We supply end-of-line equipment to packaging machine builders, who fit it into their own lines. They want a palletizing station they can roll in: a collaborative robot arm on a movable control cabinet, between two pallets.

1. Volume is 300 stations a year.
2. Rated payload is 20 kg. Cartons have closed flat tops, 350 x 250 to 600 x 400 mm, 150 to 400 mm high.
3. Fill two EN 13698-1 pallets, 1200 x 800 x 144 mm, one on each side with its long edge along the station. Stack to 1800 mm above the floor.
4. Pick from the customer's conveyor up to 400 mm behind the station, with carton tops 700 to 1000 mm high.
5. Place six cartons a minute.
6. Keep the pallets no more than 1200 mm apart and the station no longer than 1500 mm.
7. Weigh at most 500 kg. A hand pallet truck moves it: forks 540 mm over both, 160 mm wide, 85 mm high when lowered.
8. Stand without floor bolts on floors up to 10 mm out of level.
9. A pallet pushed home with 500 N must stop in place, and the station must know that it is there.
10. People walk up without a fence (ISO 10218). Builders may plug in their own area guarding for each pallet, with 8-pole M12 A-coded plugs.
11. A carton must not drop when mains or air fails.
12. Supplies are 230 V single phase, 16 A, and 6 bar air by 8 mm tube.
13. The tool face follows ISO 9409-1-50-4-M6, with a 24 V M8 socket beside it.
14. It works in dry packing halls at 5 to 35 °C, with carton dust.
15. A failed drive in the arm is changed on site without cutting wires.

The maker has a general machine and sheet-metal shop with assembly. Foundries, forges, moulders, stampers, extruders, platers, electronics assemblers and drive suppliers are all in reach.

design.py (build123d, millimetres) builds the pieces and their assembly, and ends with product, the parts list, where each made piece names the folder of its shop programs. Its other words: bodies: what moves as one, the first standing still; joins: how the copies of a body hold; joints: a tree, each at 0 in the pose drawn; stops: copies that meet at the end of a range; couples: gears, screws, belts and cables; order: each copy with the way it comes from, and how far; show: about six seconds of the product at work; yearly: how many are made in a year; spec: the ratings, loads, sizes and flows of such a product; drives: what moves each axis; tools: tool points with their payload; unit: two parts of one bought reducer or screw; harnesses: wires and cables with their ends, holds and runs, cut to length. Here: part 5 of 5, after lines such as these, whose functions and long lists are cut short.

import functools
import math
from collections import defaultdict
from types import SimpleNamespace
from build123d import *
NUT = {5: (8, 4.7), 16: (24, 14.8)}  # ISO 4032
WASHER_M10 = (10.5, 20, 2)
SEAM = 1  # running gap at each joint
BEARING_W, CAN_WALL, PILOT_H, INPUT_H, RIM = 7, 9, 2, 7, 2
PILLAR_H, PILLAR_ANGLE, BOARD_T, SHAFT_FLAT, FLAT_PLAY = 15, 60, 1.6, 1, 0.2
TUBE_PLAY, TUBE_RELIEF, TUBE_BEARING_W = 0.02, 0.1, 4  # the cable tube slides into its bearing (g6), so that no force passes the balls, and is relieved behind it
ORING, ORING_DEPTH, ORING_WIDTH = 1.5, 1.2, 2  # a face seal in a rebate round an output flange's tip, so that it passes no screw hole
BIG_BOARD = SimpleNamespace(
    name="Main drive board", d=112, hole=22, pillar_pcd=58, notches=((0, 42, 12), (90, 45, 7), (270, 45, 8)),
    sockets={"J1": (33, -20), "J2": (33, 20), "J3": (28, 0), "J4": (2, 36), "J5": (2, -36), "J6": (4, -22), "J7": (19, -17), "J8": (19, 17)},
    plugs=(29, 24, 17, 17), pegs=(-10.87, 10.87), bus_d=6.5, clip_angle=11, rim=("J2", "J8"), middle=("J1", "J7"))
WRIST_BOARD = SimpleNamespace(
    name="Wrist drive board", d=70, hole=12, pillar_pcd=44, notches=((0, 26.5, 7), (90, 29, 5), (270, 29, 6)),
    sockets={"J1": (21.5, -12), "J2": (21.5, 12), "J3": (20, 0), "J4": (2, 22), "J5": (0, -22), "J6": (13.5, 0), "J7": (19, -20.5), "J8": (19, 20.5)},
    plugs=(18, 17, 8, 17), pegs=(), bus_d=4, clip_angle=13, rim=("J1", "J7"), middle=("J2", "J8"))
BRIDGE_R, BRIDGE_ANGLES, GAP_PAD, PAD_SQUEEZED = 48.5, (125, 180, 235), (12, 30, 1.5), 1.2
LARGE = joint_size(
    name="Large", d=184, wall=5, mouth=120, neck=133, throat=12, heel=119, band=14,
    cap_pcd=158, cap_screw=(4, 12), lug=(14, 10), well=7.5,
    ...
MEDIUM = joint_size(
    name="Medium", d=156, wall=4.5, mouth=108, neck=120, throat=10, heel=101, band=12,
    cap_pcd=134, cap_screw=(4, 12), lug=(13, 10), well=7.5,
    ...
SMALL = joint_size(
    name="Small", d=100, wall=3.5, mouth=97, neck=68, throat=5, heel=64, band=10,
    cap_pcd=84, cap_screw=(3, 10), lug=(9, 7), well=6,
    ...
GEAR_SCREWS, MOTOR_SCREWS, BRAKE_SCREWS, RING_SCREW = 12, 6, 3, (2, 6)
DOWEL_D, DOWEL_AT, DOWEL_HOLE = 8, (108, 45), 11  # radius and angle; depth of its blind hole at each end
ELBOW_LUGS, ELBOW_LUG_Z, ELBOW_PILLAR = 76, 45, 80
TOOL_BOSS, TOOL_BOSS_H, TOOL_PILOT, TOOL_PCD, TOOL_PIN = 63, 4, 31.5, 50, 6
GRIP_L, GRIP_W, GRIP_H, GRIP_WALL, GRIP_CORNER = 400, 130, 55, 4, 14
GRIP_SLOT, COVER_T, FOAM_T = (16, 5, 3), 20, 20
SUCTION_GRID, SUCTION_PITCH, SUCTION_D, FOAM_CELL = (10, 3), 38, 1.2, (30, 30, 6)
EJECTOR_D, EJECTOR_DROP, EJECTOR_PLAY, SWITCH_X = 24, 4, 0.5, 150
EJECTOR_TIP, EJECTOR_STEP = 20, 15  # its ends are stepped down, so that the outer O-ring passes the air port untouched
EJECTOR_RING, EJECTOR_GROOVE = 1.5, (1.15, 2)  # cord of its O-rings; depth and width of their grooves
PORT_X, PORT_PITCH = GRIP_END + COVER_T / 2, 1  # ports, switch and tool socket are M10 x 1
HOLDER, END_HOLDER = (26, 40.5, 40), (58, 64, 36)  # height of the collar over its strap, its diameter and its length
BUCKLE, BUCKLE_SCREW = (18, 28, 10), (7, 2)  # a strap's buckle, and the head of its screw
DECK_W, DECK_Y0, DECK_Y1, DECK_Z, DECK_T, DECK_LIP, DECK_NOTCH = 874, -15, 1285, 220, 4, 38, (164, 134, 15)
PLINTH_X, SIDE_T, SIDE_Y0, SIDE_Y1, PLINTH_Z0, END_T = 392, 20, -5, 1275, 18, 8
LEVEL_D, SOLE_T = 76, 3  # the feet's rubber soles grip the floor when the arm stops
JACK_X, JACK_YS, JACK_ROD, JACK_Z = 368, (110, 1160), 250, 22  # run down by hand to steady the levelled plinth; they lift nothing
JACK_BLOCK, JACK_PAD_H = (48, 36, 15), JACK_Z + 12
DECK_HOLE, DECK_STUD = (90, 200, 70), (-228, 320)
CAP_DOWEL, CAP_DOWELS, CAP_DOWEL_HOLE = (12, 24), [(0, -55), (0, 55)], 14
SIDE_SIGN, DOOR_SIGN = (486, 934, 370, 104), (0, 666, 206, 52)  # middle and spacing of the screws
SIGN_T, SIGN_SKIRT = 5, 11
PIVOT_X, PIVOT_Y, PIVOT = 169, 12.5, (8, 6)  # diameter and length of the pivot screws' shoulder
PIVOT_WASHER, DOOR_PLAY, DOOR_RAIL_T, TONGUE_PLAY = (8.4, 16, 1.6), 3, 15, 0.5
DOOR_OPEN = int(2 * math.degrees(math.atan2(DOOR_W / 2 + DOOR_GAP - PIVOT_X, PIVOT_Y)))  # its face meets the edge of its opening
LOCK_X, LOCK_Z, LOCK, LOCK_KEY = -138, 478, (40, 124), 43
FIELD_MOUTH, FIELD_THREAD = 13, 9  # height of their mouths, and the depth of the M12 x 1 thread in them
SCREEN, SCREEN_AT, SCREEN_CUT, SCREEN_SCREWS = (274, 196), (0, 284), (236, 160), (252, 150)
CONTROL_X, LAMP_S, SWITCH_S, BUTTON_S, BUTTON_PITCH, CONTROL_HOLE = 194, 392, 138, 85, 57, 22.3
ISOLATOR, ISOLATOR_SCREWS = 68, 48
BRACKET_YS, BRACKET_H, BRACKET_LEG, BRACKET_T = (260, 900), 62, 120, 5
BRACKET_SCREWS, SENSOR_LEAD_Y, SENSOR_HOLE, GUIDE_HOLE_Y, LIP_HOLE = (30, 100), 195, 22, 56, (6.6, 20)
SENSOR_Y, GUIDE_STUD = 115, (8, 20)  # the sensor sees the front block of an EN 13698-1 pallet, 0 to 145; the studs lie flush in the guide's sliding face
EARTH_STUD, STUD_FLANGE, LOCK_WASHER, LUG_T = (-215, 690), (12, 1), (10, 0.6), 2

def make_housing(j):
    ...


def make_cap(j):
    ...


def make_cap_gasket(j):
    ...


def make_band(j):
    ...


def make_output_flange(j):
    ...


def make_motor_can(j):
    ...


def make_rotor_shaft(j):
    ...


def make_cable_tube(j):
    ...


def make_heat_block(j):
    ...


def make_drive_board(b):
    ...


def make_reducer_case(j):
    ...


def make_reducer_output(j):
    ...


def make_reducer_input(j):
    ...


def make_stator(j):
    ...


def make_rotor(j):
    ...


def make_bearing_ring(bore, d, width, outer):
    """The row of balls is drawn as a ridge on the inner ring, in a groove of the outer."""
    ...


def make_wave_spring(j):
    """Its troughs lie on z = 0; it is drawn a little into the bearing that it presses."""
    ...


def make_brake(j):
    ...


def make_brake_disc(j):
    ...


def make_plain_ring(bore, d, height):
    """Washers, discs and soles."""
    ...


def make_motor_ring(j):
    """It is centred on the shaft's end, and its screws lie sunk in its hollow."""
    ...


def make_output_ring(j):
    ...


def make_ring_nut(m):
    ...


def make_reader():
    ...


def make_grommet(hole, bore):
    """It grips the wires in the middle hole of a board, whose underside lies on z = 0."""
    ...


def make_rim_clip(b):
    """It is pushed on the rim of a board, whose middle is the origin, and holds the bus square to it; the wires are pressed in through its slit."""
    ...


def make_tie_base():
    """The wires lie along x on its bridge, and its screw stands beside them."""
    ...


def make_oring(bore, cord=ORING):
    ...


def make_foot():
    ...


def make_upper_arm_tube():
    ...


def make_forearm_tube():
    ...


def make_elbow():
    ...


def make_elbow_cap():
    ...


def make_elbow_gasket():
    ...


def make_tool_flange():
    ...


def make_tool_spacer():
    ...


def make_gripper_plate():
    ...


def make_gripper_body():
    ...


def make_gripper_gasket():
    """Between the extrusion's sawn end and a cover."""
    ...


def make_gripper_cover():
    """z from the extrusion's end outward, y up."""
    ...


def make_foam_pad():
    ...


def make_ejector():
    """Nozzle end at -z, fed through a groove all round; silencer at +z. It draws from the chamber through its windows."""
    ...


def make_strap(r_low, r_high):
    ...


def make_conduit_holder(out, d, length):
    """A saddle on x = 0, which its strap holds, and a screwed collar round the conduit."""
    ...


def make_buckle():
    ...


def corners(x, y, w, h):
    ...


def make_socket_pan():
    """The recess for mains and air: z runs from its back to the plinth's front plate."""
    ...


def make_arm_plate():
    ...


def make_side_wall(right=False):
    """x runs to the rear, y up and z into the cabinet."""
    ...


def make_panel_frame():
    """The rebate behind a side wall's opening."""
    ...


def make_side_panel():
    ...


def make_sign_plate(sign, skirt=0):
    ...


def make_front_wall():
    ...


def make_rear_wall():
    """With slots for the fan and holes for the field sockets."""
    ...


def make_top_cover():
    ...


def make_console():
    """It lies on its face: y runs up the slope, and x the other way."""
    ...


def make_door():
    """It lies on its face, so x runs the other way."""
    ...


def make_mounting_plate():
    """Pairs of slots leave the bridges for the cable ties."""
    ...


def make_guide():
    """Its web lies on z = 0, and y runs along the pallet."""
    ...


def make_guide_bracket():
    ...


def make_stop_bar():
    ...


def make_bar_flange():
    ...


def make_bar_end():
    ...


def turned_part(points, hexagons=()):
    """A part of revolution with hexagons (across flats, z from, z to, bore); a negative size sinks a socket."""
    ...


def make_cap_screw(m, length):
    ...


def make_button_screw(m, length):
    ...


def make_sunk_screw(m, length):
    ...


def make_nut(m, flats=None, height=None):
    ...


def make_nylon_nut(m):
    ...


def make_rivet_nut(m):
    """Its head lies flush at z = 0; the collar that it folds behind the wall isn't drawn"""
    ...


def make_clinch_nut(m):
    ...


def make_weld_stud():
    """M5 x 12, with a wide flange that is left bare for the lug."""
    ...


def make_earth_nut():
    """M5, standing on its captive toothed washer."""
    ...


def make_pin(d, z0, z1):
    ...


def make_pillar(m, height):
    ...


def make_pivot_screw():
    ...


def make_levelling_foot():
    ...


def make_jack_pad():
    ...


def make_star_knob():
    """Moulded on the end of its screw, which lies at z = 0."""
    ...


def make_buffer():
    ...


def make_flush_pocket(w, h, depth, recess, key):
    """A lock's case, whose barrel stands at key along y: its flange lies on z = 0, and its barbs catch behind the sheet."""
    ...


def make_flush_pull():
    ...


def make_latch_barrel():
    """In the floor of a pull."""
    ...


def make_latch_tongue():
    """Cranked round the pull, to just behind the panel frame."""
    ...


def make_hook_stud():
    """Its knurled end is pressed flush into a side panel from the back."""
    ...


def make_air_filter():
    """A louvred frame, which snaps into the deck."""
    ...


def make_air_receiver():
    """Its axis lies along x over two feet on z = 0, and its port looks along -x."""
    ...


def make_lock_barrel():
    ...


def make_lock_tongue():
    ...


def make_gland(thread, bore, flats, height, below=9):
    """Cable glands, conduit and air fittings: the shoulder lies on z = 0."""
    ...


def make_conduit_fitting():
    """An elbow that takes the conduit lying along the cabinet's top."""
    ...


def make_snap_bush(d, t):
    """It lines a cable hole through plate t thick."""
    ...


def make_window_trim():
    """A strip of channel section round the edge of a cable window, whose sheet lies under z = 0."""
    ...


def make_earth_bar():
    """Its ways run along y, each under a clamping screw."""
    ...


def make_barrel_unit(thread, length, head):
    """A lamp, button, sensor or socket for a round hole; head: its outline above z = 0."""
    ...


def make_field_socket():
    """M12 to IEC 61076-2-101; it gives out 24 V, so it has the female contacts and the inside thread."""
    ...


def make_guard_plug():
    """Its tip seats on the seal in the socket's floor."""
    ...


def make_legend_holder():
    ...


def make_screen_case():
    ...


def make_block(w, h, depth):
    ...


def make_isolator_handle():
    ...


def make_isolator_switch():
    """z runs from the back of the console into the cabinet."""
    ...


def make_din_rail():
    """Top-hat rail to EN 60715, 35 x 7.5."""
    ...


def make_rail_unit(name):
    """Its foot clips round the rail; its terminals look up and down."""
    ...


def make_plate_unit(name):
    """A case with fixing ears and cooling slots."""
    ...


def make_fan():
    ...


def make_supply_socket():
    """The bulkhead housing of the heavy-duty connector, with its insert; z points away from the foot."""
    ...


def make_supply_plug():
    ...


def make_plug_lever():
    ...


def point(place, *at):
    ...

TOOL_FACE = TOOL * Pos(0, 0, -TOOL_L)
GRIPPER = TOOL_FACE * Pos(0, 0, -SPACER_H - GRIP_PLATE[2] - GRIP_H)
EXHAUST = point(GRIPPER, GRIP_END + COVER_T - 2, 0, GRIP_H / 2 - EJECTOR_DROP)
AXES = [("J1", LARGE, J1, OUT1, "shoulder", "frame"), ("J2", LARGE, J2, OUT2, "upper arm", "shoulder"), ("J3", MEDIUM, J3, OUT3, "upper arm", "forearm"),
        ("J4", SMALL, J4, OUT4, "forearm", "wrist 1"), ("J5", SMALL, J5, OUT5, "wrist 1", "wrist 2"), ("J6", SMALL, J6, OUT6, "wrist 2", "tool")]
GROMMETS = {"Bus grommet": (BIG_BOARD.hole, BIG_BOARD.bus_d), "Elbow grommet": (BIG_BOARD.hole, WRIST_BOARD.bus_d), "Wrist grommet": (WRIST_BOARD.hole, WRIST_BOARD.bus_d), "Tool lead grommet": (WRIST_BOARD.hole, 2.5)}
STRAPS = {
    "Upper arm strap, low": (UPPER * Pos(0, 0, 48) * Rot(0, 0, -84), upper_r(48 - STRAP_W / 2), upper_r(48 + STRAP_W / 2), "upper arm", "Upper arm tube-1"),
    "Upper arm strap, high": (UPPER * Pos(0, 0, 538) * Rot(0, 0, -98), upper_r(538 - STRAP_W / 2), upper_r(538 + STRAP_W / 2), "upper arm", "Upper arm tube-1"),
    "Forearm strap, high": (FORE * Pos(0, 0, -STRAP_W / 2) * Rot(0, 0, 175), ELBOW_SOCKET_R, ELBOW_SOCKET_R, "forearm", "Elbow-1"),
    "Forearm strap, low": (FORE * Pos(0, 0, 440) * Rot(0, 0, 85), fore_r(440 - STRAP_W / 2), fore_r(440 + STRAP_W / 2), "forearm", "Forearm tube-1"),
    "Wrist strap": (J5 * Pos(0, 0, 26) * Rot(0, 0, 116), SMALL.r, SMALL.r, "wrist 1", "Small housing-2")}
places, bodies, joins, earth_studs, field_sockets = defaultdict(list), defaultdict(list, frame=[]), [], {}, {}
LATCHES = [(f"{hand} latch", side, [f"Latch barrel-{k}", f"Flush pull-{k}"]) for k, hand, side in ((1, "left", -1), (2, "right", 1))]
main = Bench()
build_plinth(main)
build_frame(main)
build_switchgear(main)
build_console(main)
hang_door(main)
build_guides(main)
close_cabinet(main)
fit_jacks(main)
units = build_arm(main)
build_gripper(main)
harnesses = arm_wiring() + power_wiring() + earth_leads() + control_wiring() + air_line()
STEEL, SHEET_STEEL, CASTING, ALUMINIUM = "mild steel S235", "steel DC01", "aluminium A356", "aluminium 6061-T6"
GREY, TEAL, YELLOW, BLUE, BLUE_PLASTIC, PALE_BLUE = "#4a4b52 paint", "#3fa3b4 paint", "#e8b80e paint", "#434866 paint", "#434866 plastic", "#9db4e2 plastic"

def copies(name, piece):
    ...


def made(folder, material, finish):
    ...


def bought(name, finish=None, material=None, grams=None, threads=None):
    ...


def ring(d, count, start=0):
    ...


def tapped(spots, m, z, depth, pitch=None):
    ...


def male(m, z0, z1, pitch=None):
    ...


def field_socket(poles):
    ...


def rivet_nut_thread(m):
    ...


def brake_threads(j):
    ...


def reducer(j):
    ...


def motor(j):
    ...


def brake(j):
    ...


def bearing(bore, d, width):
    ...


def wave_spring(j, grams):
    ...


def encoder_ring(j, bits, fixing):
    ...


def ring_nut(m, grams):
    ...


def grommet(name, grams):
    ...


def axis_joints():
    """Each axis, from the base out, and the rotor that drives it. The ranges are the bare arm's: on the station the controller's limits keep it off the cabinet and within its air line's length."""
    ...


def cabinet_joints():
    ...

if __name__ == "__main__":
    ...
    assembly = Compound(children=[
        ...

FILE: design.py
        *copies("Socket pan", make_socket_pan()),  # Socket pan
        *copies("Left wall", make_side_wall()),  # Left wall
        *copies("Right wall", make_side_wall(right=True)),  # Right wall
        *copies("Panel frame", make_panel_frame()),  # Panel frame
        *copies("Front wall", make_front_wall()),  # Front wall
        *copies("Rear wall", make_rear_wall()),  # Rear wall
        *copies("Top cover", make_top_cover()),  # Top cover
        *copies("Console", make_console()),  # Console
        *copies("Side panel", make_side_panel()),  # Side panel
        *copies("Door", make_door()),  # Door
        *copies("Side sign plate", make_sign_plate(SIDE_SIGN, SIGN_SKIRT)),  # Side sign plate
        *copies("Door sign plate", make_sign_plate(DOOR_SIGN)),  # Door sign plate
        *copies("Mounting plate", make_mounting_plate()),  # Mounting plate
        *copies("Arm plate", make_arm_plate()),  # Arm plate
        *copies("Pallet guide", make_guide()),  # Pallet guide
        *copies("Guide bracket", make_guide_bracket()),  # Guide bracket
        *copies("Stop bar", make_stop_bar()),  # Stop bar
        *copies("Bar flange", make_bar_flange()),  # Bar flange
        *copies("Bar end", make_bar_end()),  # Bar end
        *copies("Foot", make_foot()),  # Foot
        *copies("Upper arm tube", make_upper_arm_tube()),  # Upper arm tube
        *copies("Elbow", make_elbow()),  # Elbow
        *copies("Forearm tube", make_forearm_tube()),  # Forearm tube
        *copies("Elbow cap", make_elbow_cap()),  # Elbow cap
        *copies("Large housing", make_housing(LARGE)),  # Large housing
        *copies("Large cap", make_cap(LARGE)),  # Large cap
        *copies("Large band", make_band(LARGE)),  # Large band
        *copies("Large cap gasket", make_cap_gasket(LARGE)),  # Large cap gasket
        *copies("Large output flange", make_output_flange(LARGE)),  # Large output flange
        *copies("Large motor can", make_motor_can(LARGE)),  # Large motor can
        *copies("Large rotor shaft", make_rotor_shaft(LARGE)),  # Large rotor shaft
        *copies("Large cable tube", make_cable_tube(LARGE)),  # Large cable tube
        *copies("Large reducer case", make_reducer_case(LARGE)),  # Large reducer case
        *copies("Large reducer output", make_reducer_output(LARGE)),  # Large reducer output
        *copies("Large wave generator", make_reducer_input(LARGE)),  # Large wave generator
        *copies("Large stator", make_stator(LARGE)),  # Large stator
        *copies("Large rotor", make_rotor(LARGE)),  # Large rotor
        *copies("Large brake", make_brake(LARGE)),  # Large brake
        *copies("Large brake disc", make_brake_disc(LARGE)),  # Large brake disc
        *copies("Large bearing inner ring", make_bearing_ring(*LARGE.bearing, BEARING_W, False)),  # Large bearing inner ring
        *copies("Large bearing outer ring", make_bearing_ring(*LARGE.bearing, BEARING_W, True)),  # Large bearing outer ring
        *copies("Large wave spring", make_wave_spring(LARGE)),  # Large wave spring
        *copies("Large tube bearing inner ring", make_bearing_ring(*LARGE.tube_bearing, TUBE_BEARING_W, False)),  # Large tube bearing inner ring
        *copies("Large tube bearing outer ring", make_bearing_ring(*LARGE.tube_bearing, TUBE_BEARING_W, True)),  # Large tube bearing outer ring
        *copies("Large motor encoder ring", make_motor_ring(LARGE)),  # Large motor encoder ring
        *copies("Large output encoder ring", make_output_ring(LARGE)),  # Large output encoder ring
        *copies("Large ring nut", make_ring_nut(LARGE.tube[2])),  # Large ring nut
        *copies("Large heat block", make_heat_block(LARGE)),  # Large heat block
        *copies("Large O-ring", make_oring(LARGE.spigot_d - 2 * ORING_WIDTH)),  # Large O-ring
        *copies("Medium housing", make_housing(MEDIUM)),  # Medium housing
        *copies("Medium cap", make_cap(MEDIUM)),  # Medium cap
        *copies("Medium band", make_band(MEDIUM)),  # Medium band
        *copies("Medium cap gasket", make_cap_gasket(MEDIUM)),  # Medium cap gasket
        *copies("Medium output flange", make_output_flange(MEDIUM)),  # Medium output flange
        *copies("Medium motor can", make_motor_can(MEDIUM)),  # Medium motor can
        *copies("Medium rotor shaft", make_rotor_shaft(MEDIUM)),  # Medium rotor shaft
        *copies("Medium cable tube", make_cable_tube(MEDIUM)),  # Medium cable tube
        *copies("Medium reducer case", make_reducer_case(MEDIUM)),  # Medium reducer case
        *copies("Medium reducer output", make_reducer_output(MEDIUM)),  # Medium reducer output
        *copies("Medium wave generator", make_reducer_input(MEDIUM)),  # Medium wave generator
        *copies("Medium stator", make_stator(MEDIUM)),  # Medium stator
        *copies("Medium rotor", make_rotor(MEDIUM)),  # Medium rotor
        *copies("Medium brake", make_brake(MEDIUM)),  # Medium brake
        *copies("Medium brake disc", make_brake_disc(MEDIUM)),  # Medium brake disc
        *copies("Medium bearing inner ring", make_bearing_ring(*MEDIUM.bearing, BEARING_W, False)),  # Medium bearing inner ring
        *copies("Medium bearing outer ring", make_bearing_ring(*MEDIUM.bearing, BEARING_W, True)),  # Medium bearing outer ring
        *copies("Medium wave spring", make_wave_spring(MEDIUM)),  # Medium wave spring
        *copies("Medium tube bearing inner ring", make_bearing_ring(*MEDIUM.tube_bearing, TUBE_BEARING_W, False)),  # Medium tube bearing inner ring
        *copies("Medium tube bearing outer ring", make_bearing_ring(*MEDIUM.tube_bearing, TUBE_BEARING_W, True)),  # Medium tube bearing outer ring
        *copies("Medium motor encoder ring", make_motor_ring(MEDIUM)),  # Medium motor encoder ring
        *copies("Medium output encoder ring", make_output_ring(MEDIUM)),  # Medium output encoder ring
        *copies("Medium ring nut", make_ring_nut(MEDIUM.tube[2])),  # Medium ring nut
        *copies("Medium heat block", make_heat_block(MEDIUM)),  # Medium heat block
        *copies("Medium O-ring", make_oring(MEDIUM.spigot_d - 2 * ORING_WIDTH)),  # Medium O-ring
        *copies("Small housing", make_housing(SMALL)),  # Small housing
        *copies("Small cap", make_cap(SMALL)),  # Small cap
        *copies("Small band", make_band(SMALL)),  # Small band
        *copies("Small cap gasket", make_cap_gasket(SMALL)),  # Small cap gasket
        *copies("Small output flange", make_output_flange(SMALL)),  # Small output flange
        *copies("Small motor can", make_motor_can(SMALL)),  # Small motor can
        *copies("Small rotor shaft", make_rotor_shaft(SMALL)),  # Small rotor shaft
        *copies("Small cable tube", make_cable_tube(SMALL)),  # Small cable tube
        *copies("Small reducer case", make_reducer_case(SMALL)),  # Small reducer case
        *copies("Small reducer output", make_reducer_output(SMALL)),  # Small reducer output
        *copies("Small wave generator", make_reducer_input(SMALL)),  # Small wave generator
        *copies("Small stator", make_stator(SMALL)),  # Small stator
        *copies("Small rotor", make_rotor(SMALL)),  # Small rotor
        *copies("Small brake", make_brake(SMALL)),  # Small brake
        *copies("Small brake disc", make_brake_disc(SMALL)),  # Small brake disc
        *copies("Small bearing inner ring", make_bearing_ring(*SMALL.bearing, BEARING_W, False)),  # Small bearing inner ring
        *copies("Small bearing outer ring", make_bearing_ring(*SMALL.bearing, BEARING_W, True)),  # Small bearing outer ring
        *copies("Small wave spring", make_wave_spring(SMALL)),  # Small wave spring
        *copies("Small tube bearing inner ring", make_bearing_ring(*SMALL.tube_bearing, TUBE_BEARING_W, False)),  # Small tube bearing inner ring
        *copies("Small tube bearing outer ring", make_bearing_ring(*SMALL.tube_bearing, TUBE_BEARING_W, True)),  # Small tube bearing outer ring
        *copies("Small motor encoder ring", make_motor_ring(SMALL)),  # Small motor encoder ring
        *copies("Small output encoder ring", make_output_ring(SMALL)),  # Small output encoder ring
        *copies("Small ring nut", make_ring_nut(SMALL.tube[2])),  # Small ring nut
        *copies("Small O-ring", make_oring(SMALL.spigot_d - 2 * ORING_WIDTH)),  # Small O-ring
        *copies("Light ring", make_band(SMALL)),  # Light ring
        *copies("Elbow cap gasket", make_elbow_gasket()),  # Elbow cap gasket
        *copies("Ejector O-ring", make_oring(EJECTOR_D - 2 * EJECTOR_RING, EJECTOR_RING)),  # Ejector O-ring
        *copies("Ejector tip O-ring", make_oring(EJECTOR_TIP - 2 * EJECTOR_RING, EJECTOR_RING)),  # Ejector tip O-ring
        *copies("Gripper gasket", make_gripper_gasket()),  # Gripper gasket
        *copies("Washer M10", make_plain_ring(*WASHER_M10)),  # Washer M10
        *copies("Main drive board", make_drive_board(BIG_BOARD)),  # Main drive board
        *copies("Wrist drive board", make_drive_board(WRIST_BOARD)),  # Wrist drive board
        *copies("Tool flange", make_tool_flange()),  # Tool flange
        *copies("Tool spacer", make_tool_spacer()),  # Tool spacer
        *copies("Gripper plate", make_gripper_plate()),  # Gripper plate
        *copies("Gripper body", make_gripper_body()),  # Gripper body
        *copies("Gripper cover", make_gripper_cover()),  # Gripper cover
        *copies("Foam pad", make_foam_pad()),  # Foam pad
        *copies("Encoder head", make_reader()),  # Encoder head
        *copies("Gap pad", make_block(*GAP_PAD)),  # Gap pad
        *copies("Bus grommet", make_grommet(*GROMMETS["Bus grommet"])),  # Bus grommet
        *copies("Elbow grommet", make_grommet(*GROMMETS["Elbow grommet"])),  # Elbow grommet
        *copies("Wrist grommet", make_grommet(*GROMMETS["Wrist grommet"])),  # Wrist grommet
        *copies("Tool lead grommet", make_grommet(*GROMMETS["Tool lead grommet"])),  # Tool lead grommet
        *copies("Main rim clip", make_rim_clip(BIG_BOARD)),  # Main rim clip
        *copies("Wrist rim clip", make_rim_clip(WRIST_BOARD)),  # Wrist rim clip
        *copies("Tie base", make_tie_base()),  # Tie base
        *copies("Pillar M3x15", make_pillar(3, PILLAR_H)),  # Pillar M3x15
        *copies("Pillar M4x80", make_pillar(4, ELBOW_PILLAR)),  # Pillar M4x80
        *copies("Dowel 12x24", make_pin(CAP_DOWEL[0], 0, CAP_DOWEL[1])),  # Dowel 12x24
        *copies("Dowel 8x20", make_pin(DOWEL_D, 0, 20)),  # Dowel 8x20
        *copies("Dowel 6x20", make_pin(TOOL_PIN, 0, 20)),  # Dowel 6x20
        *copies("Dowel 6x16", make_pin(6, 0, 16)),  # Dowel 6x16
        *copies("Dowel 5x12", make_pin(5, 0, 12)),  # Dowel 5x12
        *copies("Dowel 4x10", make_pin(4, 0, 10)),  # Dowel 4x10
        *copies("Dowel 3x8", make_pin(3, 0, 8)),  # Dowel 3x8
        *copies("Supply socket", make_supply_socket()),  # Supply socket
        *copies("Supply plug", make_supply_plug()),  # Supply plug
        *copies("Plug lever", make_plug_lever()),  # Plug lever
        *copies("Tool socket", make_barrel_unit(10, 12, [(6.5, 0), (6.5, 3), (4, 3), (4, 8), (0, 8)])),  # Tool socket
        *copies("Ejector", make_ejector()),  # Ejector
        *copies("Air fitting", make_gland(10, 6, 19, 22, 7)),  # Air fitting
        *copies("Port plug", make_barrel_unit(10, 7, [(7, 0), (7, 3), (0, 3)])),  # Port plug
        *copies("Vacuum switch", make_barrel_unit(10, 7, [(8, 0), (8, 26), (4, 26), (4, 32), (0, 32)])),  # Vacuum switch
        *copies("Upper arm strap, low", make_strap(*STRAPS["Upper arm strap, low"][1:3])),  # Upper arm strap, low
        *copies("Upper arm strap, high", make_strap(*STRAPS["Upper arm strap, high"][1:3])),  # Upper arm strap, high
        *copies("Forearm strap, high", make_strap(*STRAPS["Forearm strap, high"][1:3])),  # Forearm strap, high
        *copies("Forearm strap, low", make_strap(*STRAPS["Forearm strap, low"][1:3])),  # Forearm strap, low
        *copies("Wrist strap", make_strap(*STRAPS["Wrist strap"][1:3])),  # Wrist strap
        *copies("Conduit holder", make_conduit_holder(*HOLDER)),  # Conduit holder
        *copies("Conduit end holder", make_conduit_holder(*END_HOLDER)),  # Conduit end holder
        *copies("Strap buckle", make_buckle()),  # Strap buckle
        *copies("Buckle screw", make_pin(BUCKLE_SCREW[0], 0, BUCKLE_SCREW[1])),  # Buckle screw
        *copies("Levelling foot", make_levelling_foot()),  # Levelling foot
        *copies("Foot sole", make_plain_ring(20, LEVEL_D, SOLE_T)),  # Foot sole
        *copies("Jack screw", make_pin(12, -JACK_ROD, 0)),  # Jack screw
        *copies("Jack pad", make_jack_pad()),  # Jack pad
        *copies("Star knob", make_star_knob()),  # Star knob
        *copies("Buffer", make_buffer()),  # Buffer
        *copies("Pallet sensor", make_barrel_unit(18, 50, [(0, 0)])),  # Pallet sensor
        *copies("Cable gland", make_gland(20, 12, 24, 26)),  # Cable gland
        *copies("Arm cable gland", make_gland(25, 14, 29, 26)),  # Arm cable gland
        *copies("Guard socket", make_field_socket()),  # Guard socket
        *copies("Conveyor socket", make_field_socket()),  # Conveyor socket
        *copies("Guard plug", make_guard_plug()),  # Guard plug
        *copies("Air filter", make_air_filter()),  # Air filter
        *copies("Air inlet", make_gland(16, 8, 20, 18, 16)),  # Air inlet
        *copies("Conduit fitting", make_conduit_fitting()),  # Conduit fitting
        *copies("Lock nut M16", make_nut(16, 22, 5)),  # Lock nut M16
        *copies("Lock nut M18", make_nut(18, 24, 5)),  # Lock nut M18
        *copies("Lock nut M20", make_nut(20, 26, 5)),  # Lock nut M20
        *copies("Lock nut M22", make_nut(22, 27, 5)),  # Lock nut M22
        *copies("Lock nut M25", make_nut(25, 32, 5)),  # Lock nut M25
        *copies("Deck bush", make_snap_bush(DECK_HOLE[2], DECK_T)),  # Deck bush
        *copies("Sensor lead bush", make_snap_bush(SENSOR_HOLE, SIDE_T + BRACKET_T)),  # Sensor lead bush
        *copies("Earth stud", make_pin(5, 0, 12)),  # Earth stud
        *copies("Earth nut", make_earth_nut()),  # Earth nut
        *copies("Hook stud", make_hook_stud()),  # Hook stud
        *copies("Guide stud", make_pin(GUIDE_STUD[0], 0, GUIDE_STUD[1])),  # Guide stud
        *copies("Pivot washer", make_plain_ring(*PIVOT_WASHER)),  # Pivot washer
        *copies("Rivet nut M5", make_rivet_nut(5)),  # Rivet nut M5
        *copies("Rivet nut M6", make_rivet_nut(6)),  # Rivet nut M6
        *copies("Rivet nut M10", make_rivet_nut(10)),  # Rivet nut M10
        *copies("Nylon nut M4", make_nylon_nut(4)),  # Nylon nut M4
        *copies("Nylon nut M8", make_nylon_nut(8)),  # Nylon nut M8
        *copies("Clinch nut M4", make_clinch_nut(4)),  # Clinch nut M4
        *copies("Clinch nut M6", make_clinch_nut(6)),  # Clinch nut M6
        *copies("Weld stud", make_weld_stud()),  # Weld stud
        *copies("Window trim", make_window_trim()),  # Window trim
        *copies("Earth bar", make_earth_bar()),  # Earth bar
        *copies("Pivot screw", make_pivot_screw()),  # Pivot screw
        *copies("Flush pull", make_flush_pull()),  # Flush pull
        *copies("Latch barrel", make_latch_barrel()),  # Latch barrel
        *copies("Latch tongue", make_latch_tongue()),  # Latch tongue

        *copies("Lock case", make_flush_pocket(*LOCK, 18, (-13, LOCK[0] - 16, 80), LOCK_KEY)),  # Lock case
        *copies("Lock barrel", make_lock_barrel()),  # Lock barrel
        *copies("Lock tongue", make_lock_tongue()),  # Lock tongue
        *copies("Touch screen", make_screen_case()),  # Touch screen
        *copies("Screen glass", make_block(SCREEN[0] - 39, SCREEN[1] - 39, 1.5)),  # Screen glass
        *copies("Isolator handle", make_isolator_handle()),  # Isolator handle
        *copies("Isolator", make_isolator_switch()),  # Isolator
        *copies("Legend holder", make_legend_holder()),  # Legend holder
        *copies("White button", make_barrel_unit(22, 46, [(12.5, 0), (12.5, 6), (10, 7.5), (0, 8)])),  # White button
        *copies("Green button", make_barrel_unit(22, 46, [(12.5, 0), (12.5, 6), (10, 7.5), (0, 8)])),  # Green button
        *copies("Yellow button", make_barrel_unit(22, 46, [(12.5, 0), (12.5, 6), (10, 7.5), (0, 8)])),  # Yellow button
        *copies("Red button", make_barrel_unit(22, 46, [(12.5, 0), (12.5, 6), (10, 7.5), (0, 8)])),  # Red button
        *copies("Blue button", make_barrel_unit(22, 46, [(12.5, 0), (12.5, 6), (10, 7.5), (0, 8)])),  # Blue button
        *copies("Stop disc", make_plain_ring(CONTROL_HOLE, 62, 2)),  # Stop disc
        *copies("Stop button", make_barrel_unit(22, 46, [(14.5, 0), (14.5, 20), (17, 22), (20, 38), (17, 42), (0, 43)])),  # Stop button
        *copies("Lamp base", make_barrel_unit(22, 22, [(30, 0), (31, 13), (0, 13)])),  # Lamp base
        *copies("Lamp dome", turned_part([(0, 0), (30, 0), (30, 4), [(20, 20)], (0, 26)])),  # Lamp dome
        *copies("Mounting rail", make_din_rail()),  # Mounting rail
        *copies("Breaker", make_rail_unit("Breaker")),  # Breaker
        *copies("Arm breaker", make_rail_unit("Arm breaker")),  # Arm breaker
        *copies("Aux breaker", make_rail_unit("Aux breaker")),  # Aux breaker
        *copies("Inrush limiter", make_rail_unit("Inrush limiter")),  # Inrush limiter
        *copies("Control supply", make_rail_unit("Control supply")),  # Control supply
        *copies("Safety controller", make_rail_unit("Safety controller")),  # Safety controller
        *copies("Contactor", make_rail_unit("Contactor")),  # Contactor
        *copies("Arm terminals", make_rail_unit("Arm terminals")),  # Arm terminals
        *copies("Mains terminals", make_rail_unit("Mains terminals")),  # Mains terminals
        *copies("Controller", make_plate_unit("Controller")),  # Controller
        *copies("Arm supply", make_plate_unit("Arm supply")),  # Arm supply
        *copies("Brake chopper", make_plate_unit("Brake chopper")),  # Brake chopper
        *copies("Valve unit", make_plate_unit("Valve unit")),  # Valve unit
        *copies("Air receiver", make_air_receiver()),  # Air receiver
        *copies("Fan", make_fan()),  # Fan
        *copies("Button screw M4x6", make_button_screw(4, 6)),  # Button screw M4x6
        *copies("Button screw M4x8", make_button_screw(4, 8)),  # Button screw M4x8
        *copies("Button screw M4x10", make_button_screw(4, 10)),  # Button screw M4x10
        *copies("Button screw M4x12", make_button_screw(4, 12)),  # Button screw M4x12
        *copies("Button screw M4x16", make_button_screw(4, 16)),  # Button screw M4x16
        *copies("Button screw M5x8", make_button_screw(5, 8)),  # Button screw M5x8
        *copies("Button screw M5x16", make_button_screw(5, 16)),  # Button screw M5x16
        *copies("Button screw M6x10", make_button_screw(6, 10)),  # Button screw M6x10
        *copies("Button screw M6x16", make_button_screw(6, 16)),  # Button screw M6x16
        *copies("Cap screw M2x6", make_cap_screw(2, 6)),  # Cap screw M2x6
        *copies("Cap screw M2x12", make_cap_screw(2, 12)),  # Cap screw M2x12
        *copies("Cap screw M3x8", make_cap_screw(3, 8)),  # Cap screw M3x8
        *copies("Cap screw M3x10", make_cap_screw(3, 10)),  # Cap screw M3x10
        *copies("Cap screw M3x12", make_cap_screw(3, 12)),  # Cap screw M3x12
        *copies("Cap screw M3x20", make_cap_screw(3, 20)),  # Cap screw M3x20
        *copies("Cap screw M3x25", make_cap_screw(3, 25)),  # Cap screw M3x25
        *copies("Cap screw M3x45", make_cap_screw(3, 45)),  # Cap screw M3x45
        *copies("Cap screw M4x12", make_cap_screw(4, 12)),  # Cap screw M4x12
        *copies("Cap screw M4x25", make_cap_screw(4, 25)),  # Cap screw M4x25
        *copies("Cap screw M4x30", make_cap_screw(4, 30)),  # Cap screw M4x30
        *copies("Cap screw M4x35", make_cap_screw(4, 35)),  # Cap screw M4x35
        *copies("Cap screw M4x45", make_cap_screw(4, 45)),  # Cap screw M4x45
        *copies("Cap screw M4x60", make_cap_screw(4, 60)),  # Cap screw M4x60
        *copies("Cap screw M4x70", make_cap_screw(4, 70)),  # Cap screw M4x70
        *copies("Cap screw M5x20", make_cap_screw(5, 20)),  # Cap screw M5x20
        *copies("Cap screw M5x25", make_cap_screw(5, 25)),  # Cap screw M5x25
        *copies("Cap screw M6x16", make_cap_screw(6, 16)),  # Cap screw M6x16
        *copies("Cap screw M6x25", make_cap_screw(6, 25)),  # Cap screw M6x25
        *copies("Cap screw M6x45", make_cap_screw(6, 45)),  # Cap screw M6x45
        *copies("Cap screw M8x20", make_cap_screw(8, 20)),  # Cap screw M8x20
        *copies("Cap screw M10x30", make_cap_screw(10, 30)),  # Cap screw M10x30
        *copies("Cap screw M10x35", make_cap_screw(10, 35)),  # Cap screw M10x35
        *copies("Cap screw M12x35", make_cap_screw(12, 35)),  # Cap screw M12x35
        *copies("Cap screw M16x35", make_cap_screw(16, 35)),  # Cap screw M16x35
        *copies("Nut M16", make_nut(16)),  # Nut M16
        *copies("Sunk screw M3x10", make_sunk_screw(3, 10)),  # Sunk screw M3x10
        *copies("Sunk screw M4x12", make_sunk_screw(4, 12)),  # Sunk screw M4x12
        *copies("Sunk screw M4x16", make_sunk_screw(4, 16)),  # Sunk screw M4x16
        *copies("Sunk screw M5x16", make_sunk_screw(5, 16)),  # Sunk screw M5x16
    ])

product = {
    "name": "Palletizing cobot station",
    "yearly": 300,
    "pieces": {
        "Deck": made("deck", STEEL, GREY),
        "Plinth side": made("plinth_side", STEEL, GREY),
        "Plinth front": made("plinth_front", STEEL, GREY),
        "Plinth rib": made("plinth_rib", STEEL, GREY),
        "Fork stop": made("fork_stop", STEEL, GREY),
        "Column bed": made("column_bed", STEEL, GREY),
        "Foot pad": made("foot_pad", STEEL, GREY),
        "Jack block": made("jack_block", STEEL, GREY),
        "Column": made("column", STEEL, GREY),
        "Column base": made("column_base", STEEL, GREY),
        "Column cap": made("column_cap", STEEL, GREY),
        "Gusset": made("gusset", STEEL, GREY),
        "Door keeper": made("door_keeper", STEEL, GREY),
        "Door rail": made("door_rail", STEEL, GREY),
        "Low rail": made("low_rail", STEEL, GREY),
        "Top rail": made("top_rail", STEEL, GREY),
        "Front post": made("front_post", STEEL, GREY),
        "Rear post": made("rear_post", STEEL, GREY),
        "Slope rail": made("slope_rail", STEEL, GREY),
        "Cross rail": made("cross_rail", STEEL, GREY),
        "Socket pan": made("socket_pan", SHEET_STEEL, GREY),
        "Left wall": made("left_wall", SHEET_STEEL, GREY),
        "Right wall": made("right_wall", SHEET_STEEL, GREY),
        "Panel frame": made("panel_frame", SHEET_STEEL, GREY),
        "Front wall": made("front_wall", SHEET_STEEL, GREY),
        "Rear wall": made("rear_wall", SHEET_STEEL, GREY),
        "Top cover": made("top_cover", SHEET_STEEL, GREY),
        "Console": made("console", SHEET_STEEL, GREY),
        "Side panel": made("side_panel", SHEET_STEEL, TEAL),
        "Door": made("door", SHEET_STEEL, TEAL),
        "Side sign plate": made("side_sign_plate", "acrylic", "white plastic"),
        "Door sign plate": made("door_sign_plate", "acrylic", "white plastic"),
        "Mounting plate": made("mounting_plate", "galvanised steel DX51D", "zinc steel"),
        "Arm plate": made("arm_plate", "steel C45", "zinc steel"),
        "Pallet guide": made("pallet_guide", STEEL, YELLOW),
        "Guide bracket": made("guide_bracket", STEEL, YELLOW),
        "Stop bar": made("stop_bar", STEEL, YELLOW),
        "Bar flange": made("bar_flange", STEEL, YELLOW),
        "Bar end": made("bar_end", STEEL, YELLOW),
        "Foot": made("foot", CASTING, BLUE),
        "Upper arm tube": made("upper_arm_tube", CASTING, BLUE),
        "Elbow": made("elbow", CASTING, BLUE),
        "Forearm tube": made("forearm_tube", CASTING, BLUE),
        "Elbow cap": made("elbow_cap", "PC-ABS", "#b9b8b2 paint"),
        "Large housing": made("large_housing", CASTING, BLUE),
        "Large cap": made("large_cap", "PC-ABS", BLUE_PLASTIC),
        "Large band": made("large_band", "silicone", PALE_BLUE),
        "Large cap gasket": bought("foam-in-place polyurethane gasket bead", "black foam", "foam", 2),
        "Large output flange": made("large_output_flange", "aluminium 7075-T6", "aluminium"),
        "Large motor can": made("large_motor_can", ALUMINIUM, "aluminium"),
        "Large rotor shaft": made("large_rotor_shaft", "steel C45", "blackened steel"),
        "Large cable tube": made("large_cable_tube", "stainless steel 304", "stainless steel"),
        "Large reducer case": bought(reducer(LARGE), "grey steel", "alloy steel", LARGE.grams[0], tapped(ring(LARGE.tie_pcd, MOTOR_SCREWS, 30), LARGE.tie_screw[0], LARGE.back, -12)),
        "Large reducer output": bought(reducer(LARGE), "bright steel", "bearing steel", LARGE.grams[1], tapped(ring(LARGE.out_pcd, GEAR_SCREWS), LARGE.out_screw[0], -SEAM - LARGE.pilot, LARGE.out_screw[1] - LARGE.web + 2)),
        "Large wave generator": bought(reducer(LARGE), "bright steel", "alloy steel", LARGE.grams[2], tapped(ring(LARGE.in_pcd, MOTOR_SCREWS), LARGE.in_screw[0], LARGE.back + INPUT_H, -10)),
        "Large stator": bought(motor(LARGE), "copper", "laminated silicon steel, copper", LARGE.grams[3]),
        "Large rotor": bought(motor(LARGE), "nickel", "steel ring with neodymium magnets", LARGE.grams[4]),
        "Large brake": bought(brake(LARGE), "blackened steel", "steel, copper", LARGE.grams[5], brake_threads(LARGE)),
        "Large brake disc": bought(brake(LARGE), "steel", "steel hub, friction lining", LARGE.grams[6]),
        "Large bearing inner ring": bought(bearing(*LARGE.bearing, BEARING_W), "bright steel", "bearing steel", 16),
        "Large bearing outer ring": bought(bearing(*LARGE.bearing, BEARING_W), "bright steel", "bearing steel", 16),
        "Large wave spring": wave_spring(LARGE, 1.5),
        "Large tube bearing inner ring": bought(bearing(*LARGE.tube_bearing, TUBE_BEARING_W), "bright steel", "bearing steel", 4),
        "Large tube bearing outer ring": bought(bearing(*LARGE.tube_bearing, TUBE_BEARING_W), "bright steel", "bearing steel", 4),
        "Large motor encoder ring": bought(encoder_ring(LARGE, 17, "two screws"), "dark grey plastic", "stainless steel, magnetic rubber", 30),
        "Large output encoder ring": bought(encoder_ring(LARGE, 19, "a ring nut"), "dark grey plastic", "stainless steel, magnetic rubber", 36),
        "Large ring nut": ring_nut(LARGE.tube[2], 8),
        "Large heat block": made("large_heat_block", ALUMINIUM, "aluminium"),
        "Large O-ring": bought("ORING 166x1.5"),
        "Medium housing": made("medium_housing", CASTING, BLUE),
        "Medium cap": made("medium_cap", "PC-ABS", BLUE_PLASTIC),
        "Medium band": made("medium_band", "silicone", PALE_BLUE),
        "Medium cap gasket": bought("foam-in-place polyurethane gasket bead", "black foam", "foam", 1.5),
        "Medium output flange": made("medium_output_flange", "aluminium 7075-T6", "aluminium"),
        "Medium motor can": made("medium_motor_can", ALUMINIUM, "aluminium"),
        "Medium rotor shaft": made("medium_rotor_shaft", "steel C45", "blackened steel"),
        "Medium cable tube": made("medium_cable_tube", "stainless steel 304", "stainless steel"),
        "Medium reducer case": bought(reducer(MEDIUM), "grey steel", "alloy steel", MEDIUM.grams[0], tapped(ring(MEDIUM.tie_pcd, MOTOR_SCREWS, 30), MEDIUM.tie_screw[0], MEDIUM.back, -12)),
        "Medium reducer output": bought(reducer(MEDIUM), "bright steel", "bearing steel", MEDIUM.grams[1], tapped(ring(MEDIUM.out_pcd, GEAR_SCREWS), MEDIUM.out_screw[0], -SEAM - MEDIUM.pilot, MEDIUM.out_screw[1] - MEDIUM.web + 2)),
        "Medium wave generator": bought(reducer(MEDIUM), "bright steel", "alloy steel", MEDIUM.grams[2], tapped(ring(MEDIUM.in_pcd, MOTOR_SCREWS), MEDIUM.in_screw[0], MEDIUM.back + INPUT_H, -10)),
        "Medium stator": bought(motor(MEDIUM), "copper", "laminated silicon steel, copper", MEDIUM.grams[3]),
        "Medium rotor": bought(motor(MEDIUM), "nickel", "steel ring with neodymium magnets", MEDIUM.grams[4]),
        "Medium brake": bought(brake(MEDIUM), "blackened steel", "steel, copper", MEDIUM.grams[5], brake_threads(MEDIUM)),
        "Medium brake disc": bought(brake(MEDIUM), "steel", "steel hub, friction lining", MEDIUM.grams[6]),
        "Medium bearing inner ring": bought(bearing(*MEDIUM.bearing, BEARING_W), "bright steel", "bearing steel", 14),
        "Medium bearing outer ring": bought(bearing(*MEDIUM.bearing, BEARING_W), "bright steel", "bearing steel", 14),
        "Medium wave spring": wave_spring(MEDIUM, 1.3),
        "Medium tube bearing inner ring": bought(bearing(*MEDIUM.tube_bearing, TUBE_BEARING_W), "bright steel", "bearing steel", 3.5),
        "Medium tube bearing outer ring": bought(bearing(*MEDIUM.tube_bearing, TUBE_BEARING_W), "bright steel", "bearing steel", 3.5),
        "Medium motor encoder ring": bought(encoder_ring(MEDIUM, 17, "two screws"), "dark grey plastic", "stainless steel, magnetic rubber", 26),
        "Medium output encoder ring": bought(encoder_ring(MEDIUM, 19, "a ring nut"), "dark grey plastic", "stainless steel, magnetic rubber", 32),
        "Medium ring nut": ring_nut(MEDIUM.tube[2], 7),
        "Medium heat block": made("medium_heat_block", ALUMINIUM, "aluminium"),
        "Medium O-ring": bought("ORING 139x1.5"),
        "Small housing": made("small_housing", CASTING, BLUE),
        "Small cap": made("small_cap", "PC-ABS", BLUE_PLASTIC),
        "Small band": made("small_band", "silicone", PALE_BLUE),
        "Small cap gasket": bought("foam-in-place polyurethane gasket bead", "black foam", "foam", 1),
        "Small output flange": made("small_output_flange", "aluminium 7075-T6", "aluminium"),
        "Small motor can": made("small_motor_can", ALUMINIUM, "aluminium"),
        "Small rotor shaft": made("small_rotor_shaft", "steel C45", "blackened steel"),
        "Small cable tube": made("small_cable_tube", "stainless steel 304", "stainless steel"),
        "Small reducer case": bought(reducer(SMALL), "grey steel", "alloy steel", SMALL.grams[0], tapped(ring(SMALL.tie_pcd, MOTOR_SCREWS, 30), SMALL.tie_screw[0], SMALL.back, -12)),
        "Small reducer output": bought(reducer(SMALL), "bright steel", "bearing steel", SMALL.grams[1], tapped(ring(SMALL.out_pcd, GEAR_SCREWS), SMALL.out_screw[0], -SEAM - SMALL.pilot, SMALL.out_screw[1] - SMALL.web + 2)),
        "Small wave generator": bought(reducer(SMALL), "bright steel", "alloy steel", SMALL.grams[2], tapped(ring(SMALL.in_pcd, MOTOR_SCREWS), SMALL.in_screw[0], SMALL.back + INPUT_H, -10)),
        "Small stator": bought(motor(SMALL), "copper", "laminated silicon steel, copper", SMALL.grams[3]),
        "Small rotor": bought(motor(SMALL), "nickel", "steel ring with neodymium magnets", SMALL.grams[4]),
        "Small brake": bought(brake(SMALL), "blackened steel", "steel, copper", SMALL.grams[5], brake_threads(SMALL)),
        "Small brake disc": bought(brake(SMALL), "steel", "steel hub, friction lining", SMALL.grams[6]),
        "Small bearing inner ring": bought(bearing(*SMALL.bearing, BEARING_W), "bright steel", "bearing steel", 11),
        "Small bearing outer ring": bought(bearing(*SMALL.bearing, BEARING_W), "bright steel", "bearing steel", 11),
        "Small wave spring": wave_spring(SMALL, 1),
        "Small tube bearing inner ring": bought(bearing(*SMALL.tube_bearing, TUBE_BEARING_W), "bright steel", "bearing steel", 2),
        "Small tube bearing outer ring": bought(bearing(*SMALL.tube_bearing, TUBE_BEARING_W), "bright steel", "bearing steel", 2),
        "Small motor encoder ring": bought(encoder_ring(SMALL, 17, "two screws"), "dark grey plastic", "stainless steel, magnetic rubber", 15),
        "Small output encoder ring": bought(encoder_ring(SMALL, 19, "a ring nut"), "dark grey plastic", "stainless steel, magnetic rubber", 18),
        "Small ring nut": ring_nut(SMALL.tube[2], 5),
        "Small O-ring": bought("ORING 86x1.5"),
        "Light ring": made("small_band", "silicone", "#dfeefc plastic"),
        "Elbow cap gasket": bought("foam-in-place polyurethane gasket bead", "black foam", "foam", 1.5),
        "Ejector O-ring": bought("ORING 21x1.5"),
        "Ejector tip O-ring": bought("ORING 17x1.5"),
        "Gripper gasket": made("gripper_gasket", "rubber NBR", "black rubber"),
        "Washer M10": bought("ISO7089 M10"),
        "Main drive board": made("main_drive_board", "FR4", "green"),
        "Wrist drive board": made("wrist_drive_board", "FR4", "green"),
        "Tool flange": made("tool_flange", ALUMINIUM, "aluminium"),
        "Tool spacer": made("tool_spacer", ALUMINIUM, "aluminium"),
        "Gripper plate": made("gripper_plate", ALUMINIUM, "aluminium"),
        "Gripper body": made("gripper_body", "aluminium 6063-T6", "aluminium"),
        "Gripper cover": made("gripper_cover", ALUMINIUM, "#1c1c1e paint"),
        "Foam pad": made("foam_pad", "foam", "black foam"),
        "Encoder head": bought("double read head for two magnetic encoder rings, with battery-free Wiegand turn counter, 3.3 V, SPI, with lead", "black plastic", "potted circuit board", 5),
        "Gap pad": bought("thermal gap pad 30 x 12 x 1.5, 6 W/mK, self-adhesive", "#8fa0b8 plastic", "silicone", 1.7),
        "Bus grommet": grommet("Bus grommet", 1),
        "Elbow grommet": grommet("Elbow grommet", 1.2),
        "Wrist grommet": grommet("Wrist grommet", 0.5),
        "Tool lead grommet": grommet("Tool lead grommet", 0.6),
        "Main rim clip": bought(f"edge clip for a 1.6 mm board, gripping {BIG_BOARD.bus_d} mm of wires", "black plastic", "PA6", 0.3),
        "Wrist rim clip": bought(f"edge clip for a 1.6 mm board, gripping {WRIST_BOARD.bus_d} mm of wires", "black plastic", "PA6", 0.2),
        "Tie base": bought("cable tie base for an M4 screw", "black plastic", "PA6", 0.7),
        "Pillar M3x15": bought("hexagon standoff M3 x 15, male and female", "nickel", "brass", 3, male(3, 0, -6) + tapped([(0, 0)], 3, PILLAR_H, -9)),
        "Pillar M4x80": bought("hexagon standoff M4 x 80, male and female", "aluminium", "aluminium", 9, male(4, 0, -6) + tapped([(0, 0)], 4, ELBOW_PILLAR, -9)),
        "Dowel 12x24": bought("ISO2338 12x24"),
        "Dowel 8x20": bought("ISO2338 8x20"),
        "Dowel 6x20": bought("ISO2338 6x20"),
        "Dowel 6x16": bought("ISO2338 6x16"),
        "Dowel 5x12": bought("ISO2338 5x12"),
        "Dowel 4x10": bought("ISO2338 4x10"),
        "Dowel 3x8": bought("ISO2338 3x8"),
        "Supply socket": bought("heavy-duty connector, 6 poles and earth, 40 A", "#9a9c9e paint", "aluminium", 130),
        "Supply plug": bought("heavy-duty connector, 6 poles and earth, 40 A", "#9a9c9e paint", "aluminium", 170),
        "Plug lever": bought("heavy-duty connector, 6 poles and earth, 40 A", "#23284a plastic", "PA6-GF30", 15),
        "Tool socket": bought("M8 panel socket, 4 poles, M10 x 1 thread, with seal and leads", "nickel", "brass", 8, male(10, 0, -12, PORT_PITCH)),
        "Ejector": bought("multi-stage vacuum ejector cartridge with silencer, 6 bar, 300 l/min", "dark grey plastic", "PA6-GF30", 130),
        "Air fitting": bought("push-in fitting M10 x 1 with seal, for 8 mm tube", "nickel", "brass", 22, male(10, 0, -7, PORT_PITCH)),
        "Port plug": bought("screw plug M10 x 1 with seal", "nickel", "brass", 7, male(10, 0, -7, PORT_PITCH)),
        "Vacuum switch": bought("vacuum switch 24 V, M10 x 1 port with seal, M8 plug", "black plastic", "PBT-GF30", 20, male(10, 0, -7, PORT_PITCH)),
        "Upper arm strap, low": bought("conduit clip NW 23 with hook-and-loop strap", "black fabric", "fabric", 15),
        "Upper arm strap, high": bought("conduit clip NW 23 with hook-and-loop strap", "black fabric", "fabric", 15),
        "Forearm strap, high": bought("conduit clip NW 23 with hook-and-loop strap", "black fabric", "fabric", 15),
        "Forearm strap, low": bought("conduit clip NW 23 with hook-and-loop strap", "black fabric", "fabric", 15),
        "Wrist strap": bought("conduit clip NW 23 with hook-and-loop strap", "black fabric", "fabric", 15),
        "Conduit holder": bought("conduit clip NW 23 with hook-and-loop strap", "black plastic", "PA6", 45),
        "Conduit end holder": bought("conduit clip NW 23 with hook-and-loop strap", "black plastic", "PA6", 110),
        "Strap buckle": bought("conduit clip NW 23 with hook-and-loop strap", "black plastic", "PA6", 6),
        "Buckle screw": bought("conduit clip NW 23 with hook-and-loop strap", "zinc steel", "steel", 0.6),
        "Levelling foot": bought("levelling foot M16 x 100, base 76, with non-slip rubber sole", "black plastic", "PA6-GF30 and steel", 245, male(16, 125, 36)),
        "Foot sole": bought("levelling foot M16 x 100, base 76, with non-slip rubber sole", "black rubber", "rubber NBR", 16),
        "Jack screw": bought("star knob 72 with screw M12 x 225", "zinc steel", "steel", 185, male(12, -25, -JACK_ROD)),
        "Jack pad": bought("thrust pad M12, 38 across", "black plastic", "PA6-GF30", 30, tapped([(0, 0)], 12, JACK_PAD_H, -12)),
        "Star knob": bought("star knob 72 with screw M12 x 225", "black plastic", "PA6-GF30", 75),
        "Buffer": bought("rubber buffer 70 x 30, M10 stud 28 long", "black rubber", "rubber", 190, male(10, 0, -28)),
        "Pallet sensor": bought("photoelectric sensor M18, 24 V, with lead", "nickel", "brass", 45, male(18, 0, -50, 1)),
        "Cable gland": bought("cable gland M20 x 1.5", "black plastic", "PA6", 12, male(20, 0, -9, 1.5)),
        "Arm cable gland": bought("cable gland M25 x 1.5", "black plastic", "PA6", 17, male(25, 0, -9, 1.5)),
        "Guard socket": field_socket(8),
        "Conveyor socket": field_socket(4),
        "Guard plug": bought("M12 bridging plug, male, 8 poles, A-coded, pin 2 to pins 5 and 6", "yellow plastic", "PA6", 9, male(12, 0, FIELD_THREAD, 1)),
        "Air filter": bought("snap-in cabinet air inlet 204 x 204 with filter mat, for a 177 x 177 cut-out", "grey plastic", "ABS V0", 260),
        "Air inlet": bought("bulkhead push-in union M16 for 8 mm tube", "nickel", "brass", 35, male(16, 0, -16, 1.5)),
        "Conduit fitting": bought("conduit elbow fitting M25 x 1.5 for NW 23", "black plastic", "PA6", 40, male(25, 0, -9, 1.5)),
        "Lock nut M16": bought("lock nut M16 x 1.5", "nickel", "brass", 9, tapped([(0, 0)], 16, 0, 5, 1.5)),
        "Lock nut M18": bought("lock nut M18 x 1", "nickel", "brass", 9, tapped([(0, 0)], 18, 0, 5, 1)),
        "Lock nut M20": bought("lock nut M20 x 1.5", "black plastic", "PA6", 4, tapped([(0, 0)], 20, 0, 5, 1.5)),
        "Lock nut M22": bought("lock nut M22 x 1", "black plastic", "PA6", 4, tapped([(0, 0)], 22, 0, 5, 1)),
        "Lock nut M25": bought("lock nut M25 x 1.5", "black plastic", "PA6", 4, tapped([(0, 0)], 25, 0, 5, 1.5)),
        "Deck bush": bought("snap-in grommet for a 70 mm hole", "black plastic", "PA6", 7),
        "Sensor lead bush": bought("snap-in grommet for a 22 mm hole", "black plastic", "PA6", 4),
        "Earth stud": bought("STUD M5x12"),
        "Earth nut": bought("hexagon nut M5 with captive toothed washer", "zinc steel", "steel", 1.5, tapped([(0, 0)], 5, 0, LOCK_WASHER[1] + NUT[5][1])),
        "Hook stud": bought("self-clinching keyhole stud, neck 5, head 10, for 2 mm sheet", "zinc steel", "steel", 1.6),
        "Guide stud": bought("STUD M8x20"),
        "Pivot washer": bought("NYLON M8"),
        "Rivet nut M5": bought("blind rivet nut M5, countersunk head, sheet 1.5-4, steel", "zinc steel", "zinc steel", 1.6, rivet_nut_thread(5)),
        "Rivet nut M6": bought("blind rivet nut M6, countersunk head, sheet 1.5-4, steel", "zinc steel", "zinc steel", 3.3, rivet_nut_thread(6)),
        "Rivet nut M10": bought("blind rivet nut M10, countersunk head, sheet 1.5-4, steel", "zinc steel", "zinc steel", 8, rivet_nut_thread(10)),
        "Nylon nut M4": bought("ISO10511 M4"),
        "Nylon nut M8": bought("ISO7040 M8"),
        "Clinch nut M4": bought("CLINCH M4"),
        "Clinch nut M6": bought("CLINCH M6"),
        "Weld stud": bought("earthing weld stud M5 x 12 with a 12 mm flange, steel 4.8, copper plated", "copper", "mild steel S235", 2.5, male(5, 2, 12)),
        "Window trim": bought("edge trim for 2.5 mm sheet", "black rubber", "rubber EPDM", 8),
        "Earth bar": bought("earth bar, 14 ways to 6 mm2", "brass", "brass", 140),
        "Pivot screw": bought("shoulder screw 8 x 6, M6", "steel", "steel", 10, male(6, -PIVOT[1], -PIVOT[1] - 11)),
        "Flush pull": bought("snap-in flush pull 116 x 42 with quarter-turn key latch and detent", "black plastic", "PA6-GF30", 28),
        "Latch barrel": bought("snap-in flush pull 116 x 42 with quarter-turn key latch and detent", "blackened steel", "zinc", 18),
        "Latch tongue": bought("snap-in flush pull 116 x 42 with quarter-turn key latch and detent", "zinc steel", "steel", 16),
        "Lock case": bought("flush cabinet lock 124 x 40 with key barrel and detent", "black plastic", "PA6-GF30", 40),
        "Lock barrel": bought("flush cabinet lock 124 x 40 with key barrel and detent", "blackened steel", "zinc", 35),
        "Lock tongue": bought("flush cabinet lock 124 x 40 with key barrel and detent", "zinc steel", "steel", 22),
        "Touch screen": bought("touch screen 10 inch, 24 V 10 W", "black plastic", "ABS", 900, tapped(corners(0, 0, *SCREEN_SCREWS), 4, 0, 5)),
        "Screen glass": bought("touch screen 10 inch, 24 V 10 W", "#2a2c2a plastic", "glass", 130),
        "Isolator handle": bought("rotary isolator, 2 poles, 230 V 25 A", "black plastic", "PA6", 60, tapped(corners(0, 0, ISOLATOR_SCREWS, ISOLATOR_SCREWS), 4, 0, 6)),
        "Isolator": bought("rotary isolator, 2 poles, 230 V 25 A", "grey plastic", "PA6 V0", 120),
        "Legend holder": bought("bezel with legend holder for 22 mm buttons", "black plastic", "PA6", 6),
        "White button": bought("lit push button 22 mm, white, 24 V", "#e9e9f2 plastic", "PC", 25, male(22, -6, -24, 1)),
        "Green button": bought("lit push button 22 mm, green, 24 V", "#3f9a5c plastic", "PC", 25, male(22, -6, -24, 1)),
        "Yellow button": bought("lit push button 22 mm, yellow, 24 V", "#c9c24a plastic", "PC", 25, male(22, -6, -24, 1)),
        "Red button": bought("lit push button 22 mm, red, 24 V", "#c4524e plastic", "PC", 25, male(22, -6, -24, 1)),
        "Blue button": bought("lit push button 22 mm, blue, 24 V", "#3f74e0 plastic", "PC", 25, male(22, -6, -24, 1)),
        "Stop disc": bought("yellow backing disc 62 for a stop button", "#e6cf1e plastic", "PC", 6),
        "Stop button": bought("emergency stop button 22 mm, 2 break contacts, turn to release", "#d43a3a plastic", "PC", 55, male(22, -2, -20, 1)),
        "Lamp base": bought("dome signal lamp 60, three colours, 24 V 2 W", "black plastic", "PC", 40, male(22, 0, -18, 1)),
        "Lamp dome": bought("dome signal lamp 60, three colours, 24 V 2 W", "#e4e4e8 plastic", "PC", 20),
        "Mounting rail": bought("top-hat rail 35 x 7.5, 400 long", "zinc steel", "steel", 135),
        "Breaker": bought("circuit breaker, 2 poles, 230 V C16", "white plastic", "PA6 V0", 230),
        "Arm breaker": bought("circuit breaker, 1 pole, 60 V DC C25", "white plastic", "PA6 V0", 120),
        "Aux breaker": bought("circuit breaker, 1 pole, 60 V DC C4", "white plastic", "PA6 V0", 120),
        "Inrush limiter": bought("rail inrush limiter 48 V DC 40 A: 4.7 ohm, which its relay bridges once the load is within 3 V of the supply", "grey plastic", "PA6 V0", 200),
        "Control supply": bought("rail power supply 230 V to 24 V 90 W, limited to 3.8 A", "aluminium", "PA6 V0", 600),
        "Safety controller": bought("two-channel safety controller 24 V 4 W, PL d, with CANopen Safety, speed and zone monitoring, 16 safe inputs and 2 delayed safe outputs", "yellow plastic", "PA6 V0", 300),
        "Contactor": bought("contactor, 2 poles, 48 V DC 40 A, coil 24 V, with mirror contact", "grey plastic", "PA6 V0", 420),
        "Arm terminals": bought("rail terminal block, 6 feed-through ways for 6 mm2, 41 A", "grey plastic", "PA6 V0", 90),
        "Mains terminals": bought("rail terminal block, 3 feed-through ways, 230 V 41 A, touch-proof, with end plates", "orange plastic", "PA6 V0", 50),
        "Controller": bought("robot controller 24 V 40 W with CAN, Ethernet and 32 digital lines", "dark grey paint", "aluminium", 1800),
        "Arm supply": bought("enclosed power supply with its own fan, 230 V to 48 V 2000 W", "aluminium", "aluminium", 1950),
        "Brake chopper": bought("brake chopper 52 V with 300 W resistor", "aluminium", "aluminium", 750),
        "Valve unit": bought("air unit: filter regulator, non-return valve, pressure switch and bistable 3/2 solenoid valve, 24 V, 8 mm ports", "aluminium", "aluminium", 680),
        "Air receiver": bought("air receiver 5 l, 11 bar, with feet and 8 mm port", "grey paint", "steel", 3400),
        "Fan": bought("fan 120 x 25, 24 V 4 W", "black plastic", "PBT-GF30", 160, tapped(corners(0, 0, 105, 105), 4, 0, 25)),
        "Button screw M4x6": bought("ISO7380 M4x6"),
        "Button screw M4x8": bought("ISO7380 M4x8"),
        "Button screw M4x10": bought("ISO7380 M4x10"),
        "Button screw M4x12": bought("ISO7380 M4x12"),
        "Button screw M4x16": bought("ISO7380 M4x16"),
        "Button screw M5x8": bought("ISO7380 M5x8"),
        "Button screw M5x16": bought("ISO7380 M5x16"),
        "Button screw M6x10": bought("ISO7380 M6x10"),
        "Button screw M6x16": bought("ISO7380 M6x16"),
        "Cap screw M2x6": bought("ISO4762 M2x6"),
        "Cap screw M2x12": bought("ISO4762 M2x12"),
        "Cap screw M3x8": bought("ISO4762 M3x8"),
        "Cap screw M3x10": bought("ISO4762 M3x10"),
        "Cap screw M3x12": bought("ISO4762 M3x12"),
        "Cap screw M3x20": bought("ISO4762 M3x20"),
        "Cap screw M3x25": bought("ISO4762 M3x25"),
        "Cap screw M3x45": bought("ISO4762 M3x45"),
        "Cap screw M4x12": bought("ISO4762 M4x12"),
        "Cap screw M4x25": bought("ISO4762 M4x25"),
        "Cap screw M4x30": bought("ISO4762 M4x30"),
        "Cap screw M4x35": bought("ISO4762 M4x35"),
        "Cap screw M4x45": bought("ISO4762 M4x45"),
        "Cap screw M4x60": bought("ISO4762 M4x60"),
        "Cap screw M4x70": bought("ISO4762 M4x70"),
        "Cap screw M5x20": bought("ISO4762 M5x20"),
        "Cap screw M5x25": bought("ISO4762 M5x25"),
        "Cap screw M6x16": bought("ISO4762 M6x16"),
        "Cap screw M6x25": bought("ISO4762 M6x25"),
        "Cap screw M6x45": bought("ISO4762 M6x45"),
        "Cap screw M8x20": bought("ISO4762 M8x20"),
        "Cap screw M10x30": bought("ISO4762 M10x30"),
        "Cap screw M10x35": bought("ISO4762 M10x35"),
        "Cap screw M12x35": bought("ISO4762 M12x35"),
        "Cap screw M16x35": bought("ISO4762 M16x35"),
        "Nut M16": bought("ISO4032 M16"),
        "Sunk screw M3x10": bought("ISO10642 M3x10"),
        "Sunk screw M4x12": bought("ISO10642 M4x12"),
        "Sunk screw M4x16": bought("ISO10642 M4x16"),
        "Sunk screw M5x16": bought("ISO10642 M5x16"),
    },
    "bodies": dict(bodies),
    "joins": joins,
    "joints": axis_joints() + cabinet_joints(),
    "stops": [{"joint": "door", "at": 0, "between": ["Door-1", "Door keeper-1"]}, {"joint": "door", "at": DOOR_OPEN, "between": ["Door-1", "Front wall-1"]},
              *[{"joint": name, "at": at, "between": pair} for name, _, pair in LATCHES for at in (0, 90)]],
    "couples": [{"follows": f"{axis} rotor", "drive": axis, "ratio": -j.ratio, "between": [units[axis].gear[2], units[axis].gear[1]], "unit": True} for axis, j, *_ in AXES],
    "drives": [{"joint": axis, "by": [units[axis].stator, units[axis].magnets], "rated": j.rated, "peak": j.peak, "speed": j.speed, "brake": True} for axis, j, *_ in AXES],
    "tools": [{"on": "Tool flange-1", "at": point(TOOL_FACE, 0, 0, 0), "payload_kg": 20}],
    "harnesses": harnesses,
    "order": main.steps,
    "show": [
        {"move": {"J1": 9, "J2": 57, "J3": 30, "J4": 27, "J6": -9}, "seconds": 1.1},
        {"move": {"J1": 45, "J2": 0, "J3": -15, "J4": 15, "J6": 0}, "seconds": 1.1},
        {"move": {"J1": 115, "J2": 64, "J3": 146, "J4": -82, "J6": 65}, "seconds": 1.8},
        {"move": {"J2": 58, "J4": -88, "J5": 25}, "seconds": 0.6},
        {"move": {"J1": 0, "J2": 0, "J3": 0, "J4": 0, "J5": 0, "J6": 0}, "seconds": 1.8}],
    "spec": {
        "grams": 400000,
        "volts": 230, "watts": 2200,
        "mates": [["Tool flange-1", f"PCD {TOOL_PCD}"]],
        "loads": [{"on": "Gripper body-1", "newtons": 200, "way": [0, 0, -1], "at": point(GRIPPER, 0, 0, 0)}],
        "flows": [  # compressed air through the ejector's nozzle, and what it draws through the foam
            {"of": "air", "bar": 6, "in": point(GRIPPER, -PORT_X, 0, GRIP_H + 20), "out": EXHAUST, "bore": 1.8},
            {"of": "air", "bar": -0.6, "in": point(GRIPPER, SUCTION_PITCH / 2, 0, 2 - FOAM_T), "out": EXHAUST, "bore": 1}]},
}
